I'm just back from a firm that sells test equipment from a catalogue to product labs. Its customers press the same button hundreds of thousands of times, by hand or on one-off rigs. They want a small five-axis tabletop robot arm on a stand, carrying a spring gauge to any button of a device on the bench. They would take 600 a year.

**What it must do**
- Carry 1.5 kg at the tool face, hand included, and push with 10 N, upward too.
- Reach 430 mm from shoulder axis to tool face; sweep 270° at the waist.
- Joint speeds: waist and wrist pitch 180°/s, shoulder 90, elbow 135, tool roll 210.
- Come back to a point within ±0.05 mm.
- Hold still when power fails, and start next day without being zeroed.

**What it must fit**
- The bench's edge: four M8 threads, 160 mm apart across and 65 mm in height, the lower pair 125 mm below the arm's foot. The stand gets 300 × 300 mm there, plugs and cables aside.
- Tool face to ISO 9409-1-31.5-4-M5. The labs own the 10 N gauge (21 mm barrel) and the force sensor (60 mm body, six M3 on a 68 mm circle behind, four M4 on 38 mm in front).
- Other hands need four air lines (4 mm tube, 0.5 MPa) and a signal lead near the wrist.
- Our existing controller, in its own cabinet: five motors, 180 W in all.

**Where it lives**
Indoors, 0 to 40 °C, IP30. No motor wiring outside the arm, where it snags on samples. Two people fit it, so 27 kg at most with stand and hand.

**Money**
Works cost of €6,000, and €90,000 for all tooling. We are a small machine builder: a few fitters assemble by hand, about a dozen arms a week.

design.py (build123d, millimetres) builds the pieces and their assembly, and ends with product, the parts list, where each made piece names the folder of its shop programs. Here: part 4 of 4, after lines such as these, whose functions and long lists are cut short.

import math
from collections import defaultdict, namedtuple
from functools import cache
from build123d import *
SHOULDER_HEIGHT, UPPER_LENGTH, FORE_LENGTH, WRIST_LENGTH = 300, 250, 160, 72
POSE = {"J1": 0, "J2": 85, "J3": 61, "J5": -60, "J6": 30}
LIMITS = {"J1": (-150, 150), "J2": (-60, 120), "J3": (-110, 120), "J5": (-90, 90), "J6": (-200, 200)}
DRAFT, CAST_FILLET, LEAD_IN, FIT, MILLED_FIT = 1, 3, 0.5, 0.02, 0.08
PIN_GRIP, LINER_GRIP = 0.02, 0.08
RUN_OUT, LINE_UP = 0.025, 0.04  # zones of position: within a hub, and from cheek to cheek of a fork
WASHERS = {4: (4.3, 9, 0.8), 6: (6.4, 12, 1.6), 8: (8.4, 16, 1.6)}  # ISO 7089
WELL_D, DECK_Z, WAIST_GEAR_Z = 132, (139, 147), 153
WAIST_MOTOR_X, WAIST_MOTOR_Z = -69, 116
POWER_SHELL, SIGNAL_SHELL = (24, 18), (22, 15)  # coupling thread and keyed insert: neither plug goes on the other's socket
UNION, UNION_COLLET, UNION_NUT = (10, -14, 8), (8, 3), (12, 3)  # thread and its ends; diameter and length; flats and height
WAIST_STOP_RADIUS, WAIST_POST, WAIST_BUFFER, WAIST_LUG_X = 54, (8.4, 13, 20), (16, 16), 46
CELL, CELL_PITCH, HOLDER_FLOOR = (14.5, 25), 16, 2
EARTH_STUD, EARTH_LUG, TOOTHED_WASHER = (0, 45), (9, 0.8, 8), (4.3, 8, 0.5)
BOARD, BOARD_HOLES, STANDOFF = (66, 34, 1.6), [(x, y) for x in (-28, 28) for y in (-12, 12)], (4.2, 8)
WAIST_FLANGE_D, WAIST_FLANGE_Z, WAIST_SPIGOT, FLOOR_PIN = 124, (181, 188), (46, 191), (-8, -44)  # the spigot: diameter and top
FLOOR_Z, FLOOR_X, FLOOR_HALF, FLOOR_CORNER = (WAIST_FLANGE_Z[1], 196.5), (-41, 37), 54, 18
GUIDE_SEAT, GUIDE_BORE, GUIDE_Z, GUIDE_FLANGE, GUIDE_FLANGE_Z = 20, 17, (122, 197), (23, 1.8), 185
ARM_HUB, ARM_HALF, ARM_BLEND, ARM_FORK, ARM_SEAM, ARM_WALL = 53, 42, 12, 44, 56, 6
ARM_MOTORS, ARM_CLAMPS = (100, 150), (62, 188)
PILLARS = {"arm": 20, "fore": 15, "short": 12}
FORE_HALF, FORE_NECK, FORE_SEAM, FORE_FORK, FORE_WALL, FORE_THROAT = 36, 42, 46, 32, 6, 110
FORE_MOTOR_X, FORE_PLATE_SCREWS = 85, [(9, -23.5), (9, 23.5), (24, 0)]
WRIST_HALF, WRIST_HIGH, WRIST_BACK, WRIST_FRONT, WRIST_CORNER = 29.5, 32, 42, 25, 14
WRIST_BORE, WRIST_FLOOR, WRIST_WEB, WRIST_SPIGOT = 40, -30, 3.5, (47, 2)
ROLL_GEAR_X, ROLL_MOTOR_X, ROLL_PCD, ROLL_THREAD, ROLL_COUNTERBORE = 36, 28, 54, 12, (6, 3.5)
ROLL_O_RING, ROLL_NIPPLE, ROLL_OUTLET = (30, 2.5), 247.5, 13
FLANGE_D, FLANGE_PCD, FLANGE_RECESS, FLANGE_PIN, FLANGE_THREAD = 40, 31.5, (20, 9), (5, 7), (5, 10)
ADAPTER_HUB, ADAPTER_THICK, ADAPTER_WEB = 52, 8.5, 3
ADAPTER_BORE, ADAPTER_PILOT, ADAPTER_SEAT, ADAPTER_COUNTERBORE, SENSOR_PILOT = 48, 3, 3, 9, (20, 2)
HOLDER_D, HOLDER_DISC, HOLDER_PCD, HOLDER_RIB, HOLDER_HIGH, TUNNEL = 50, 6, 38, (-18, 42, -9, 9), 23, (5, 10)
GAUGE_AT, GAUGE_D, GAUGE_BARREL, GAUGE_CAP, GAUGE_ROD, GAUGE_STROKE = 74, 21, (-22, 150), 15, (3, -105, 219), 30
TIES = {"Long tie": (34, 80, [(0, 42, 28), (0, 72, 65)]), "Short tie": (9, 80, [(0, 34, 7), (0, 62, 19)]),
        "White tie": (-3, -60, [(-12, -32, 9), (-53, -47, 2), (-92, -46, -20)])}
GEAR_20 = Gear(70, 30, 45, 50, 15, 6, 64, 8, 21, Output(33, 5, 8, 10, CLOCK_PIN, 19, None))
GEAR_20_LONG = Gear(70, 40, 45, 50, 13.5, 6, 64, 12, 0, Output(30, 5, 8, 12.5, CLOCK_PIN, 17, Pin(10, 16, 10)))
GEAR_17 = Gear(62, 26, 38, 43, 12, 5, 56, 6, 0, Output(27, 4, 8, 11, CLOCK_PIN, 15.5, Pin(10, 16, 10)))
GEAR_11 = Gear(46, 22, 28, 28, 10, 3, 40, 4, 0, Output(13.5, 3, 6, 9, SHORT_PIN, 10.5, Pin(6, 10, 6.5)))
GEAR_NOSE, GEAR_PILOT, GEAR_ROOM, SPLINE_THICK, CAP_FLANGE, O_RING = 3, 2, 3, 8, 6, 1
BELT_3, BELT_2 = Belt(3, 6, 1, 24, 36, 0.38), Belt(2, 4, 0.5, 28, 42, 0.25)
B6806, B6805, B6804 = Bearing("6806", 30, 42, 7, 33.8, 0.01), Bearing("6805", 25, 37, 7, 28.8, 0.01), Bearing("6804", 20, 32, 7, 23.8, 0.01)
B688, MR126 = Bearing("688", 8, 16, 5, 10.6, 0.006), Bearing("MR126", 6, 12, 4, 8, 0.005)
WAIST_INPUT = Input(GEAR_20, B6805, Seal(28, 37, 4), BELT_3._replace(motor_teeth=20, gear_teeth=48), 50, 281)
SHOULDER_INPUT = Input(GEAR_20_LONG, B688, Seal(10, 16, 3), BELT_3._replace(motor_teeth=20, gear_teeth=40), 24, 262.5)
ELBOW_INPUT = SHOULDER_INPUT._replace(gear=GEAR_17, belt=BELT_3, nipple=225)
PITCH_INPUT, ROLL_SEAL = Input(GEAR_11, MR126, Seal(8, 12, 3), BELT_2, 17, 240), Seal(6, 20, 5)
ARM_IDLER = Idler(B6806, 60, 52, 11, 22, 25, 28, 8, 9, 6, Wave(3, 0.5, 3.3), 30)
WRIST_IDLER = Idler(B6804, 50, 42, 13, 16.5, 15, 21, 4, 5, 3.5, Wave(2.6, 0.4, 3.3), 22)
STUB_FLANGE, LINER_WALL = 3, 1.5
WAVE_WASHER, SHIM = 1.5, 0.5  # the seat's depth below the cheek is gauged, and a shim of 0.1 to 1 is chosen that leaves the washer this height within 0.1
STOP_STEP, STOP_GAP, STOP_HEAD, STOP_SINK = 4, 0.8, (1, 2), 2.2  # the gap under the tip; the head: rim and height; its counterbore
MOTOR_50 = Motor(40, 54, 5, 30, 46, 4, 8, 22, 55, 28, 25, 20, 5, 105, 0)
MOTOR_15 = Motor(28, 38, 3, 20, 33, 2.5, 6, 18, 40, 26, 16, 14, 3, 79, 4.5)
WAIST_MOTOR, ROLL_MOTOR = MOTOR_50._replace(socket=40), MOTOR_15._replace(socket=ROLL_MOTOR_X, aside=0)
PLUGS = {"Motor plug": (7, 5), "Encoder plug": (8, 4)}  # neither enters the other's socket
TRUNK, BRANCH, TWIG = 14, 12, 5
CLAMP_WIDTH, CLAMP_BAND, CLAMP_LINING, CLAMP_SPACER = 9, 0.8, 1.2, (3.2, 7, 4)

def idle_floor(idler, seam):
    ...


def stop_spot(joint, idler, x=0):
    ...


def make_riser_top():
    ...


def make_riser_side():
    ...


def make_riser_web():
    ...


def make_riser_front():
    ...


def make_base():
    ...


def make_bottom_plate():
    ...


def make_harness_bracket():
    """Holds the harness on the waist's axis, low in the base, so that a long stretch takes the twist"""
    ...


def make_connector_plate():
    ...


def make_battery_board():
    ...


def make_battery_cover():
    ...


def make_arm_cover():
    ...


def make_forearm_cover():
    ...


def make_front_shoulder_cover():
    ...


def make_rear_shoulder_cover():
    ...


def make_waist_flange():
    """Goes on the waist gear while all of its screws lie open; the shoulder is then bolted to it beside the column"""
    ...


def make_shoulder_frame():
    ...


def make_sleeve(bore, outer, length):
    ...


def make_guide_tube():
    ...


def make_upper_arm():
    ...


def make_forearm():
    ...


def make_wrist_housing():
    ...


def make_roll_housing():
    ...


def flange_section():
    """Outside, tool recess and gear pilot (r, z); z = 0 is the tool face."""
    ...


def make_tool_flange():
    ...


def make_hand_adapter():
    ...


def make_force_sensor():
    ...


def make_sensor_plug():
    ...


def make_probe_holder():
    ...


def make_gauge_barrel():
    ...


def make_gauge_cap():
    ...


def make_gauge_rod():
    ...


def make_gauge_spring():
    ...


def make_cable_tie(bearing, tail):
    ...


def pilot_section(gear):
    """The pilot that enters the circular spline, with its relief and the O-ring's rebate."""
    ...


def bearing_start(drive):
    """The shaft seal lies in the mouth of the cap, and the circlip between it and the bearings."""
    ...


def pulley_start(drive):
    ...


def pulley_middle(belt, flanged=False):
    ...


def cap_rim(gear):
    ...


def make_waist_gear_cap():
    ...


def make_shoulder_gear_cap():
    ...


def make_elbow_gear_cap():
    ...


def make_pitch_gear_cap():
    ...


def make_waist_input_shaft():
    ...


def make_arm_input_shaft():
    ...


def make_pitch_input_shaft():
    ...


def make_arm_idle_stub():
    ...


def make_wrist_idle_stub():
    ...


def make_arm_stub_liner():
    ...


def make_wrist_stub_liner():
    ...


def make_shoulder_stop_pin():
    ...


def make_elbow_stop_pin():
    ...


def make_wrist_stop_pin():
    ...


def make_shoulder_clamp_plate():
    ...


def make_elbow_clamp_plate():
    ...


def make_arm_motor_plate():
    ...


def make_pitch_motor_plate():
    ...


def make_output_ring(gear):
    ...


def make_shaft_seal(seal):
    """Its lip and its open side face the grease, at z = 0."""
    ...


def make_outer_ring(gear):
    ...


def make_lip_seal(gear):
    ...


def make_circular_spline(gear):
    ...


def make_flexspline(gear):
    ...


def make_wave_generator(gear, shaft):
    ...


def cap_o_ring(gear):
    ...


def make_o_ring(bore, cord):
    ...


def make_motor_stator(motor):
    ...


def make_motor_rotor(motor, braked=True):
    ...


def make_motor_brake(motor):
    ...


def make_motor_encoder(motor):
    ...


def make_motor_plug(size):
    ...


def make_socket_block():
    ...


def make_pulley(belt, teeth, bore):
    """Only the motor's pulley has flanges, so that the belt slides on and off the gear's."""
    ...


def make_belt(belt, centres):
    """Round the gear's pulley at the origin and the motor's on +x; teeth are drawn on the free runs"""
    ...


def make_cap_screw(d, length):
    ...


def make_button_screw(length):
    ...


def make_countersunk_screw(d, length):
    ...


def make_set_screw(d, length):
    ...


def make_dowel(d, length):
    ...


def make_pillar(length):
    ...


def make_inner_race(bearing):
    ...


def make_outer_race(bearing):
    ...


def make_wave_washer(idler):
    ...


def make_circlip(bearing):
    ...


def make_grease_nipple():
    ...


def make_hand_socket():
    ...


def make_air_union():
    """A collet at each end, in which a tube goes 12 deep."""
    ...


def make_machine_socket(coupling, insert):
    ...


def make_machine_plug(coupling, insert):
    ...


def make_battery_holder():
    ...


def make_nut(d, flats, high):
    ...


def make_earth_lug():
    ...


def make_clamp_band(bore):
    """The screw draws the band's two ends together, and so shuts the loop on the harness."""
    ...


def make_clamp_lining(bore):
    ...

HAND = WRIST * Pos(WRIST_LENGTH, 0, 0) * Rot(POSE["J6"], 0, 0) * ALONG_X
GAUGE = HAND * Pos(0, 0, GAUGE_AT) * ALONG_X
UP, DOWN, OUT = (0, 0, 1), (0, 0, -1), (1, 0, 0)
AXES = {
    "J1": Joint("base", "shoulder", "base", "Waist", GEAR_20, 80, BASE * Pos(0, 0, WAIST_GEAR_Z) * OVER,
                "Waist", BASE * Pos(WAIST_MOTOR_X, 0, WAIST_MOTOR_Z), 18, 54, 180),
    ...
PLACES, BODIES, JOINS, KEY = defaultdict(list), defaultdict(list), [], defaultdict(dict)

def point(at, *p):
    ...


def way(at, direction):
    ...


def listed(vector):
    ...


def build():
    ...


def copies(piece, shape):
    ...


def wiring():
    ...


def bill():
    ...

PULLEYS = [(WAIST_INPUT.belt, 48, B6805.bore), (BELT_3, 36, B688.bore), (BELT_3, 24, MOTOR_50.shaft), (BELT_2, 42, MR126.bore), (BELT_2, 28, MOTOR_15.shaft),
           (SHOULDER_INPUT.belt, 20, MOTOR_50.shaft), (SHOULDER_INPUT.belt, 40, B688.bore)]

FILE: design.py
def tolerances():
    """Both halves of every fit, each by a point on its skin. Pilots are drawn at the middle of g6 and journals of k6, so their band is js6.
    The datums are the face that seats and the first fit; what must run true to that has a position."""
    def size(at, band="H7", **more):
        return {"at": list(at), "size": band, **more}

    def true(at, band="H7", **more):
        return size(at, band, position=RUN_OUT, **more)

    def place(at, within=0.1):
        return {"at": list(at), "place": within}

    def fork(joint, x, seam, gear, idler, **more):
        u, v = stop_spot(joint, idler, x)
        return [size((x, seam - 5, gear.outer / 2)), size((x, 5 - seam, (idler.bearing.outer + 1) / 2), **more), size((u, 6 - seam, v + idler.pin / 2))]

    def hub(z, seam, gear, idler):
        floor, r = -idle_floor(idler, seam), idler.bearing.outer / 2
        return [(0, floor, z + r - 0.7), size((0, floor - 3, z + r)), true((0, seam - gear.length - 2, z + (gear.out.centre.d - PIN_GRIP) / 2), "JS7"),
                place((0, seam - gear.length, z + 1 - gear.flange / 2))]

    spigot = WAIST_FLANGE_Z[1] + 1 - WAIST_FLANGE_Z[0]
    sheets = {
        "Base": [(WAIST_INPUT.boss / 2 + 2, 0, DECK_Z[1]), size((WAIST_INPUT.boss / 2, 0, sum(DECK_Z) / 2))],
        "Waist flange": [(0, 1 - GEAR_20.flange / 2, GEAR_PILOT), size((GEAR_20.flange / 2, 0, 1)), size(((WAIST_SPIGOT[0] - FIT) / 2, 0, spigot), "js6"), size((GUIDE_SEAT / 2, 0, spigot))],
        "Shoulder frame": [*hub(SHOULDER_HEIGHT, ARM_SEAM, GEAR_20_LONG, ARM_IDLER), size((WAIST_SPIGOT[0] / 2, 0, FLOOR_Z[0] + 2))],
        "Guide tube": [(GUIDE_FLANGE[0] / 2 - 0.5, 0, GUIDE_FLANGE_Z - GUIDE_Z[0]), size(((GUIDE_SEAT + LINER_GRIP) / 2, 0, FLOOR_Z[0] - GUIDE_Z[0]), "js9")],
        "Upper arm": [(0, ARM_SEAM, ARM_HUB - 5), *fork("J2", 0, ARM_SEAM, GEAR_20_LONG, ARM_IDLER, position=LINE_UP), *fork("J3", UPPER_LENGTH, ARM_SEAM, GEAR_17, ARM_IDLER),
                      place((0, -ARM_SEAM, ARM_HUB - 5))],
        "Forearm": [*hub(0, ARM_SEAM, GEAR_17, ARM_IDLER), *fork("J5", FORE_LENGTH, FORE_SEAM, GEAR_11, WRIST_IDLER),
                    *(place((FORE_LENGTH, way * FORE_SEAM, FORE_HALF - 3)) for way in (-1, 1))],
        "Wrist housing": [*hub(0, FORE_SEAM, GEAR_11, WRIST_IDLER), size((WRIST_FRONT + 1, 0, (WRIST_SPIGOT[0] - MILLED_FIT) / 2), "js10")],
        "Roll housing": [(MOTOR_15.pilot / 2 + 2, 0, 0), size((GEAR_11.outer / 2, 0, -2)), true((MOTOR_15.pilot / 2, 0, 6)),
                         size((WRIST_SPIGOT[0] / 2, 0, ROLL_GEAR_X - WRIST_FRONT - 1.5), "H8")],
        "Tool flange": [(0, FLANGE_PCD / 2, 0), size((FLANGE_RECESS[0] / 2, 0, -3)), size((FLANGE_D / 2, 0, -3), "h8"), size(((FLANGE_PCD + FLANGE_PIN[0]) / 2, 0, -3)),
                        size((GEAR_11.flange / 2, 0, flange_section()[2][-1][1] - 1))],
        "Hand adapter": [(0, FLANGE_PCD / 2, 0), size(((FLANGE_D + FIT) / 2, 0, -1), "JS8"), size((SENSOR_PILOT[0] / 2, 0, ADAPTER_THICK - 1), "H8")],
        "Probe holder": [(0, HOLDER_PCD / 2, 0), size((SENSOR_PILOT[0] / 2, 0, 1), "H8")]}
    for name, drive in (("Waist", WAIST_INPUT), ("Shoulder", SHOULDER_INPUT), ("Elbow", ELBOW_INPUT), ("Pitch", PITCH_INPUT)):
        pilot, gland = pilot_section(drive.gear)[-2]
        sheets[f"{name} gear cap"] = [(cap_rim(drive.gear) - 1, 0, 0), size((drive.bearing.outer / 2, 0, drive.bearing.width)), true((pilot, 0, gland / 2), "js6"),
                                      place((pilot - O_RING / 2, 0, gland), 0.03)]
    sheets["Waist gear cap"].append(size(((WAIST_INPUT.boss - FIT) / 2, 0, CAP_FLANGE + 4), "js6"))
    for name, drive in (("Waist", WAIST_INPUT), ("Arm", ELBOW_INPUT), ("Pitch", PITCH_INPUT)):
        b, r = drive.bearing, drive.bearing.bore / 2
        sheets[f"{name} input shaft"] = [(-r - 0.5, 0, bearing_start(drive)), size((-r - b.grip / 2, 0, b.width), "js6"), true((-r, 0, -4), "h6", ra=0.8),
                                         size((-r, 0, pulley_start(drive) + pulley_middle(drive.belt)), "h6"), size((-drive.seal.shaft / 2, 0, 0), "h9", ra=0.8)]
    for name, i in (("Arm", ARM_IDLER), ("Wrist", WRIST_IDLER)):
        sheets[f"{name} idle stub"] = [(i.flange / 2 - 1, 0, 0), size(((i.bearing.outer + 1 - FIT) / 2, 0, -i.pilot / 2), "js6"),
                                       true(((i.bearing.bore + i.bearing.grip) / 2, 0, -i.reach - 3), "js6"), size((i.bore / 2, 0, -i.pilot), "H8"), place((i.bearing.bore / 2 + 1, 0, -i.reach), 0.05)]
        sheets[f"{name} stub liner"] = [(i.bore / 2 + STUB_FLANGE - 0.4, 0, STUB_FLANGE + 1), size(((i.bore + LINER_GRIP) / 2, 0, -i.pilot), "js9")]
    for name, i in (("Shoulder", ARM_IDLER), ("Elbow", ARM_IDLER), ("Wrist", WRIST_IDLER)):
        sheets[f"{name} stop pin"] = [((i.pin + STOP_HEAD[0]) / 2, 0, 0), size(((i.pin - FIT) / 2, 0, -5), "js6")]
    return {name: {"general": "ISO 2768-mK", "datums": [list(face), fits[0]["at"]], "features": fits} for name, (face, *fits) in sheets.items()}


# ================================================================ motion
def hinge(name, carrier, body, at, direction=UP):
    return {"name": name, "type": "hinge", "on": carrier, "moves": body, "at": listed(at.position), "axis": listed(way(at, direction))}


def mechanism():
    joints, couples, drives = [], [], []
    for name, j in AXES.items():
        key, direction = KEY[name], DOWN if name in ("J1", "J6") else UP
        joints.append(hinge(name, j.on, j.moves, j.gear_at, direction) | {"range": [end - POSE[name] for end in LIMITS[name]]})
        joints.append(hinge(f"{name} motor", j.carrier, f"{name} motor", j.motor_at))
        cam = f"{name} input" if "belt" in key else f"{name} motor"
        couples.append({"follows": cam, "drive": name, "ratio": j.ratio if j.carrier == j.moves else -j.ratio, "between": [key["cam"], key["flexspline"]], "unit": True})
        if "belt" in key:
            joints.append(hinge(cam, j.carrier, cam, j.gear_at, direction))
            couples.append({"follows": f"{name} motor", "drive": cam, "between": [key["pinion"], key["pulley"]], "belt": key["belt"]})
        drives.append({"joint": name, "by": [key["stator"], key["rotor"]], "rated": j.rated, "peak": j.peak, "speed": j.speed, "brake": name != "J6"})
    joints.append({"name": "probe", "type": "slide", "on": "flange", "moves": "probe", "at": listed(GAUGE.position), "axis": listed(way(GAUGE, UP)), "range": [0, GAUGE_STROKE]})
    return {"joints": joints, "couples": couples, "drives": drives}


if __name__ == "__main__":
    order = build()
    assembly = Compound(children=[
        *copies("Riser top", make_riser_top()),  # Riser top
        *copies("Riser side", make_riser_side()),  # Riser side
        *copies("Riser web", make_riser_web()),  # Riser web
        *copies("Riser front", make_riser_front()),  # Riser front
        *copies("Base", make_base()),  # Base
        *copies("Bottom plate", make_bottom_plate()),  # Bottom plate
        *copies("Connector plate", make_connector_plate()),  # Connector plate
        *copies("Harness bracket", make_harness_bracket()),  # Harness bracket
        *copies("Battery board", make_battery_board()),  # Battery board
        *copies("Battery cover", make_battery_cover()),  # Battery cover
        *copies("Shoulder frame", make_shoulder_frame()),  # Shoulder frame
        *copies("Waist flange", make_waist_flange()),  # Waist flange
        *copies("Guide tube", make_guide_tube()),  # Guide tube
        *copies("Front shoulder cover", make_front_shoulder_cover()),  # Front shoulder cover
        *copies("Rear shoulder cover", make_rear_shoulder_cover()),  # Rear shoulder cover
        *copies("Upper arm", make_upper_arm()),  # Upper arm
        *copies("Arm cover", make_arm_cover()),  # Arm cover
        *copies("Forearm", make_forearm()),  # Forearm
        *copies("Forearm cover", make_forearm_cover()),  # Forearm cover
        *copies("Wrist housing", make_wrist_housing()),  # Wrist housing
        *copies("Roll housing", make_roll_housing()),  # Roll housing
        *copies("Tool flange", make_tool_flange()),  # Tool flange
        *copies("Hand adapter", make_hand_adapter()),  # Hand adapter
        *copies("Probe holder", make_probe_holder()),  # Probe holder
        *copies("Waist gear cap", make_waist_gear_cap()),  # Waist gear cap
        *copies("Shoulder gear cap", make_shoulder_gear_cap()),  # Shoulder gear cap
        *copies("Elbow gear cap", make_elbow_gear_cap()),  # Elbow gear cap
        *copies("Pitch gear cap", make_pitch_gear_cap()),  # Pitch gear cap
        *copies("Waist input shaft", make_waist_input_shaft()),  # Waist input shaft
        *copies("Arm input shaft", make_arm_input_shaft()),  # Arm input shaft
        *copies("Pitch input shaft", make_pitch_input_shaft()),  # Pitch input shaft
        *copies("Arm idle stub", make_arm_idle_stub()),  # Arm idle stub
        *copies("Wrist idle stub", make_wrist_idle_stub()),  # Wrist idle stub
        *copies("Arm stub liner", make_arm_stub_liner()),  # Arm stub liner
        *copies("Wrist stub liner", make_wrist_stub_liner()),  # Wrist stub liner
        *copies("Shoulder stop pin", make_shoulder_stop_pin()),  # Shoulder stop pin
        *copies("Elbow stop pin", make_elbow_stop_pin()),  # Elbow stop pin
        *copies("Wrist stop pin", make_wrist_stop_pin()),  # Wrist stop pin
        *copies("Arm motor plate", make_arm_motor_plate()),  # Arm motor plate
        *copies("Pitch motor plate", make_pitch_motor_plate()),  # Pitch motor plate
        *copies("Shoulder clamp plate", make_shoulder_clamp_plate()),  # Shoulder clamp plate
        *copies("Elbow clamp plate", make_elbow_clamp_plate()),  # Elbow clamp plate
        *copies("Waist circular spline", make_circular_spline(GEAR_20)),  # Waist circular spline
        *copies("Waist flexspline", make_flexspline(GEAR_20)),  # Waist flexspline
        *copies("Waist wave generator", make_wave_generator(GEAR_20, B6805.bore)),  # Waist wave generator
        *copies("Waist cross roller outer ring", make_outer_ring(GEAR_20)),  # Waist cross roller outer ring
        *copies("Waist cross roller inner ring", make_output_ring(GEAR_20)),  # Waist cross roller inner ring
        *copies("Waist lip seal", make_lip_seal(GEAR_20)),  # Waist lip seal
        *copies("Shoulder circular spline", make_circular_spline(GEAR_20_LONG)),  # Shoulder circular spline
        *copies("Shoulder flexspline", make_flexspline(GEAR_20_LONG)),  # Shoulder flexspline
        *copies("Shoulder wave generator", make_wave_generator(GEAR_20_LONG, B688.bore)),  # Shoulder wave generator
        *copies("Shoulder cross roller outer ring", make_outer_ring(GEAR_20_LONG)),  # Shoulder cross roller outer ring
        *copies("Shoulder cross roller inner ring", make_output_ring(GEAR_20_LONG)),  # Shoulder cross roller inner ring
        *copies("Shoulder lip seal", make_lip_seal(GEAR_20_LONG)),  # Shoulder lip seal
        *copies("Elbow circular spline", make_circular_spline(GEAR_17)),  # Elbow circular spline
        *copies("Elbow flexspline", make_flexspline(GEAR_17)),  # Elbow flexspline
        *copies("Elbow wave generator", make_wave_generator(GEAR_17, B688.bore)),  # Elbow wave generator
        *copies("Elbow cross roller outer ring", make_outer_ring(GEAR_17)),  # Elbow cross roller outer ring
        *copies("Elbow cross roller inner ring", make_output_ring(GEAR_17)),  # Elbow cross roller inner ring
        *copies("Elbow lip seal", make_lip_seal(GEAR_17)),  # Elbow lip seal
        *copies("Wrist circular spline", make_circular_spline(GEAR_11)),  # Wrist circular spline
        *copies("Wrist flexspline", make_flexspline(GEAR_11)),  # Wrist flexspline
        *copies("Wrist wave generator", make_wave_generator(GEAR_11, MR126.bore)),  # Wrist wave generator
        *copies("Wrist cross roller outer ring", make_outer_ring(GEAR_11)),  # Wrist cross roller outer ring
        *copies("Wrist cross roller inner ring", make_output_ring(GEAR_11)),  # Wrist cross roller inner ring
        *copies("Wrist lip seal", make_lip_seal(GEAR_11)),  # Wrist lip seal
        *copies("Shaft seal 28x37x4", make_shaft_seal(WAIST_INPUT.seal)),  # Shaft seal 28x37x4
        *copies("Shaft seal 10x16x3", make_shaft_seal(SHOULDER_INPUT.seal)),  # Shaft seal 10x16x3
        *copies("Shaft seal 8x12x3", make_shaft_seal(PITCH_INPUT.seal)),  # Shaft seal 8x12x3
        *copies("Shaft seal 6x20x5", make_shaft_seal(ROLL_SEAL)),  # Shaft seal 6x20x5
        *copies("O-ring 54", make_o_ring(*cap_o_ring(GEAR_20))),  # O-ring 54
        *copies("O-ring 47", make_o_ring(*cap_o_ring(GEAR_17))),  # O-ring 47
        *copies("O-ring 32", make_o_ring(*cap_o_ring(GEAR_11))),  # O-ring 32
        *copies("O-ring 30", make_o_ring(*ROLL_O_RING)),  # O-ring 30
        *copies("Waist motor stator", make_motor_stator(WAIST_MOTOR)),  # Waist motor stator
        *copies("Waist motor rotor", make_motor_rotor(WAIST_MOTOR)),  # Waist motor rotor
        *copies("Waist motor brake", make_motor_brake(WAIST_MOTOR)),  # Waist motor brake
        *copies("Waist motor encoder", make_motor_encoder(WAIST_MOTOR)),  # Waist motor encoder
        *copies("Arm motor stator", make_motor_stator(MOTOR_50)),  # Arm motor stator
        *copies("Arm motor rotor", make_motor_rotor(MOTOR_50)),  # Arm motor rotor
        *copies("Arm motor brake", make_motor_brake(MOTOR_50)),  # Arm motor brake
        *copies("Arm motor encoder", make_motor_encoder(MOTOR_50)),  # Arm motor encoder
        *copies("Pitch motor stator", make_motor_stator(MOTOR_15)),  # Pitch motor stator
        *copies("Pitch motor rotor", make_motor_rotor(MOTOR_15)),  # Pitch motor rotor
        *copies("Pitch motor brake", make_motor_brake(MOTOR_15)),  # Pitch motor brake
        *copies("Pitch motor encoder", make_motor_encoder(MOTOR_15)),  # Pitch motor encoder
        *copies("Roll motor stator", make_motor_stator(ROLL_MOTOR)),  # Roll motor stator
        *copies("Roll motor rotor", make_motor_rotor(ROLL_MOTOR, braked=False)),  # Roll motor rotor
        *copies("Roll motor encoder", make_motor_encoder(ROLL_MOTOR)),  # Roll motor encoder
        *copies("Pulley 48T bore 25", make_pulley(*PULLEYS[0])),  # Pulley 48T bore 25
        *copies("Pulley 36T bore 8", make_pulley(*PULLEYS[1])),  # Pulley 36T bore 8
        *copies("Pulley 24T bore 8", make_pulley(*PULLEYS[2])),  # Pulley 24T bore 8
        *copies("Pulley 42T bore 6", make_pulley(*PULLEYS[3])),  # Pulley 42T bore 6
        *copies("Pulley 28T bore 6", make_pulley(*PULLEYS[4])),  # Pulley 28T bore 6
        *copies("Pulley 20T bore 8", make_pulley(*PULLEYS[5])),  # Pulley 20T bore 8
        *copies("Pulley 40T bore 8", make_pulley(*PULLEYS[6])),  # Pulley 40T bore 8
        *copies("Waist belt", make_belt(WAIST_INPUT.belt, -WAIST_MOTOR_X)),  # Waist belt
        *copies("Shoulder belt", make_belt(SHOULDER_INPUT.belt, ARM_MOTORS[0])),  # Shoulder belt
        *copies("Elbow belt", make_belt(BELT_3, UPPER_LENGTH - ARM_MOTORS[1])),  # Elbow belt
        *copies("Pitch belt", make_belt(BELT_2, FORE_LENGTH - FORE_MOTOR_X)),  # Pitch belt
        *copies("Bearing 6806 inner ring", make_inner_race(B6806)),  # Bearing 6806 inner ring
        *copies("Bearing 6806 outer ring", make_outer_race(B6806)),  # Bearing 6806 outer ring
        *copies("Bearing 6805 inner ring", make_inner_race(B6805)),  # Bearing 6805 inner ring
        *copies("Bearing 6805 outer ring", make_outer_race(B6805)),  # Bearing 6805 outer ring
        *copies("Bearing 6804 inner ring", make_inner_race(B6804)),  # Bearing 6804 inner ring
        *copies("Bearing 6804 outer ring", make_outer_race(B6804)),  # Bearing 6804 outer ring
        *copies("Bearing 688 inner ring", make_inner_race(B688)),  # Bearing 688 inner ring
        *copies("Bearing 688 outer ring", make_outer_race(B688)),  # Bearing 688 outer ring
        *copies("Bearing MR126 inner ring", make_inner_race(MR126)),  # Bearing MR126 inner ring
        *copies("Bearing MR126 outer ring", make_outer_race(MR126)),  # Bearing MR126 outer ring
        *copies("Circlip 37", make_circlip(B6805)),  # Circlip 37
        *copies("Circlip 16", make_circlip(B688)),  # Circlip 16
        *copies("Circlip 12", make_circlip(MR126)),  # Circlip 12
        *copies("Wave washer 42", make_wave_washer(ARM_IDLER)),  # Wave washer 42
        *copies("Wave washer 32", make_wave_washer(WRIST_IDLER)),  # Wave washer 32
        *copies("Shim washer 42", make_sleeve(ARM_IDLER.shim_bore, B6806.outer, SHIM)),  # Shim washer 42
        *copies("Shim washer 32", make_sleeve(WRIST_IDLER.shim_bore, B6804.outer, SHIM)),  # Shim washer 32
        *copies("Cap screw M2.5x6", make_cap_screw(2.5, 6)),  # Cap screw M2.5x6
        *copies("Cap screw M2.5x8", make_cap_screw(2.5, 8)),  # Cap screw M2.5x8
        *copies("Cap screw M3x10", make_cap_screw(3, 10)),  # Cap screw M3x10
        *copies("Cap screw M3x12", make_cap_screw(3, 12)),  # Cap screw M3x12
        *copies("Cap screw M3x20", make_cap_screw(3, 20)),  # Cap screw M3x20
        *copies("Cap screw M3x25", make_cap_screw(3, 25)),  # Cap screw M3x25
        *copies("Cap screw M4x10", make_cap_screw(4, 10)),  # Cap screw M4x10
        *copies("Thread lock cap screw M4x12", make_cap_screw(4, 12)),  # Thread lock cap screw M4x12
        *copies("Cap screw M4x16", make_cap_screw(4, 16)),  # Cap screw M4x16
        *copies("Thread lock cap screw M4x16", make_cap_screw(4, 16)),  # Thread lock cap screw M4x16
        *copies("Thread lock cap screw M5x10", make_cap_screw(5, 10)),  # Thread lock cap screw M5x10
        *copies("Thread lock cap screw M5x16", make_cap_screw(5, 16)),  # Thread lock cap screw M5x16
        *copies("Thread lock cap screw M5x20", make_cap_screw(5, 20)),  # Thread lock cap screw M5x20
        *copies("Thread lock cap screw M6x16", make_cap_screw(6, 16)),  # Thread lock cap screw M6x16
        *copies("Cap screw M5x25", make_cap_screw(5, 25)),  # Cap screw M5x25
        *copies("Cap screw M8x30", make_cap_screw(8, 30)),  # Cap screw M8x30
        *copies("Countersunk screw M3x8", make_countersunk_screw(3, 8)),  # Countersunk screw M3x8
        *copies("Countersunk screw M3x12", make_countersunk_screw(3, 12)),  # Countersunk screw M3x12
        *copies("Countersunk screw M5x20", make_countersunk_screw(5, 20)),  # Countersunk screw M5x20
        *copies("Cover screw", make_button_screw(8)),  # Cover screw
        *copies("Bracket screw", make_button_screw(6)),  # Bracket screw
        *copies("Thread lock set screw M3x3", make_set_screw(3, 3)),  # Thread lock set screw M3x3
        *copies("Thread lock set screw M3x4", make_set_screw(3, 4)),  # Thread lock set screw M3x4
        *copies("Blanking screw", make_set_screw(6, 6)),  # Blanking screw
        *copies("Grease hole screw", make_set_screw(5, 6)),  # Grease hole screw
        *copies("Drain plug", make_set_screw(4, 5)),  # Drain plug
        *copies("Washer M8", make_sleeve(*WASHERS[8])),  # Washer M8
        *copies("Washer M6", make_sleeve(*WASHERS[6])),  # Washer M6
        *copies("Washer M4", make_sleeve(*WASHERS[4])),  # Washer M4
        *copies("Stop post", make_sleeve(*WAIST_POST)),  # Stop post
        *copies("Dowel 3x6", make_dowel(3, 6)),  # Dowel 3x6
        *copies("Dowel 3x8", make_dowel(3, 8)),  # Dowel 3x8
        *copies("Dowel 5x12", make_dowel(5, 12)),  # Dowel 5x12
        *copies("Dowel 6x10", make_dowel(6, 10)),  # Dowel 6x10
        *copies("Dowel 6x16", make_dowel(6, 16)),  # Dowel 6x16
        *copies("Dowel 10x16", make_dowel(10, 16)),  # Dowel 10x16
        *copies("Pillar M3x20", make_pillar(PILLARS["arm"])),  # Pillar M3x20
        *copies("Pillar M3x15", make_pillar(PILLARS["fore"])),  # Pillar M3x15
        *copies("Pillar M3x12", make_pillar(PILLARS["short"])),  # Pillar M3x12
        *copies("Board standoff", make_sleeve(3, *STANDOFF)),  # Board standoff
        *copies("Waist buffer", make_sleeve(0, WAIST_BUFFER[0] - 0.1, WAIST_BUFFER[1])),  # Waist buffer
        *copies("Stop buffer 9", make_sleeve(0, ARM_IDLER.groove - 0.1, ARM_IDLER.buffer)),  # Stop buffer 9
        *copies("Stop buffer 5", make_sleeve(0, WRIST_IDLER.groove - 0.1, WRIST_IDLER.buffer)),  # Stop buffer 5
        *copies("Air union", make_air_union()),  # Air union
        *copies("Union nut", make_nut(UNION[0], *UNION_NUT)),  # Union nut
        *copies("Hand socket", make_hand_socket()),  # Hand socket
        *copies("Backup cell", make_sleeve(0, *CELL)),  # Backup cell
        *copies("Grease nipple", make_grease_nipple()),  # Grease nipple
        *copies("Motor plug", make_motor_plug(PLUGS["Motor plug"])),  # Motor plug
        *copies("Encoder plug", make_motor_plug(PLUGS["Encoder plug"])),  # Encoder plug
        *copies("Socket block", make_socket_block()),  # Socket block
        *copies("Harness clamp 14", make_clamp_band(TRUNK)),  # Harness clamp 14
        *copies("Clamp lining 14", make_clamp_lining(TRUNK)),  # Clamp lining 14
        *copies("Harness clamp 12", make_clamp_band(BRANCH)),  # Harness clamp 12
        *copies("Clamp lining 12", make_clamp_lining(BRANCH)),  # Clamp lining 12

        *copies("Harness clamp 5", make_clamp_band(TWIG)),  # Harness clamp 5
        *copies("Clamp lining 5", make_clamp_lining(TWIG)),  # Clamp lining 5
        *copies("Clamp spacer", make_sleeve(*CLAMP_SPACER)),  # Clamp spacer
        *copies("Socket nut", make_nut(20, 24, 4)),  # Socket nut
        *copies("Nut M3", make_nut(3, 5.5, 2.4)),  # Nut M3
        *copies("Nut M4", make_nut(4, 7, 3.2)),  # Nut M4
        *copies("Toothed washer", make_sleeve(*TOOTHED_WASHER)),  # Toothed washer
        *copies("Earth lug", make_earth_lug()),  # Earth lug
        *copies("Machine socket", make_machine_socket(*POWER_SHELL)),  # Machine socket
        *copies("Machine plug", make_machine_plug(*POWER_SHELL)),  # Machine plug
        *copies("Signal socket", make_machine_socket(*SIGNAL_SHELL)),  # Signal socket
        *copies("Signal plug", make_machine_plug(*SIGNAL_SHELL)),  # Signal plug
        *copies("Battery holder", make_battery_holder()),  # Battery holder
        *copies("Force sensor", make_force_sensor()),  # Force sensor
        *copies("Sensor plug", make_sensor_plug()),  # Sensor plug
        *copies("Gauge barrel", make_gauge_barrel()),  # Gauge barrel
        *copies("Gauge cap", make_gauge_cap()),  # Gauge cap
        *copies("Gauge rod", make_gauge_rod()),  # Gauge rod
        *copies("Gauge spring", make_gauge_spring()),  # Gauge spring
        *copies("Long tie", make_cable_tie(*TIES["Long tie"][1:])),  # Long tie
        *copies("Short tie", make_cable_tie(*TIES["Short tie"][1:])),  # Short tie
        *copies("White tie", make_cable_tie(*TIES["White tie"][1:])),  # White tie
    ])

    product = {
        "name": "Five-axis tabletop robot arm with a button-testing probe",
        "yearly": 600,
        "pieces": bill(),
        "bodies": {"base": BODIES["base"], **BODIES},
        "joins": JOINS,
        **mechanism(),
        "stops": [{"joint": "probe", "at": end, "between": ["Gauge rod-1", "Gauge barrel-1"]} for end in (0, GAUGE_STROKE)],
        "springs": [{"copy": "Gauge spring-1", "from": ["probe", listed(point(GAUGE, 0, 0, GAUGE_BARREL[0] + 12))],
                     "to": ["flange", listed(point(GAUGE, 0, 0, GAUGE_BARREL[1] - 4))]}],
        "tools": [{"on": "Tool flange-1", "at": listed(HAND.position), "payload_kg": 1.5}],
        # Rails, all from the controller, whose two-channel stop circuit cuts the amplifiers and the brake supply:
        #   motor phases, 3 x 50 W at 0.9 A (2.7 A peak) and 2 x 15 W at 0.4 A (1.2 A peak): power socket, a black lead to each motor's first plug
        #   brakes of J1, J2, J3 and J5, 24 V, 1 A in all, an output each: two cores of the same leads
        #   encoders, 5 V, 0.5 A, a serial line each: signal socket, a grey lead to each motor's second plug
        #   encoder backup, 3.6 V, 0.2 mA, from the cells: red lead to the battery board (diodes, fuse, resistor), red lead on to the signal socket
        #   hand inputs, 24 V, 0.1 A: signal socket, a grey lead to the socket under the forearm
        #   force sensor, 24 V, 0.1 A, from the test rig: coiled lead
        #   protective earth: power socket, green lead to the stud on the connector plate, a second from there to the shoulder frame;
        #     a core of each black lead earths its motor and link
        #   air, 0.5 MPa: four blue tubes from the connector plate to the forearm
        # A lead is six twisted ETFE cores of 0.2 mm2, 1 across, without a sheath. The greased bundle fills half of the guide tube and a third of a stub's
        # liner, both of acetal, and is squeezed in rubber on every link, so that each joint twists a free length of its own: 160 at J1, 110 or more elsewhere.
        "cables": wiring(),
        "order": order,  # the leads aren't in it: they are threaded before their plugs, bracket and clamps are fitted
        "show": [{"move": {"J2": -25, "J3": 5, "J5": 15}, "seconds": 1},
                 {"move": {"J1": 55, "J2": -60, "J3": 25, "J5": 95, "J6": -30}, "seconds": 1.2},
                 {"move": {"J1": -20, "J2": -20, "J3": -10, "J5": 25, "J6": 150}, "seconds": 1.4},
                 {"move": {"J1": 0, "J2": -6, "J3": 4, "J5": 2, "J6": 0}, "seconds": 1.2},
                 {"move": {"J2": 2, "J3": -2, "J5": 0, "probe": 16}, "seconds": 0.6},
                 {"move": {"J2": 0, "J3": 0, "probe": 0}, "seconds": 0.6}],
        "tolerances": tolerances(),
        "stands": False,
        "mounted": ["Riser front-1"],  # four M8 bolts into the edge of the bench
        # 17 kg for the arm; 6.5 kg for the riser and 0.7 kg for the hand are estimates
        "spec": {"grams": 24200, "watts": 180, "ip": 30, "celsius": [0, 40], "mates": [["Tool flange-1", "PCD 31.5"]]},
    }
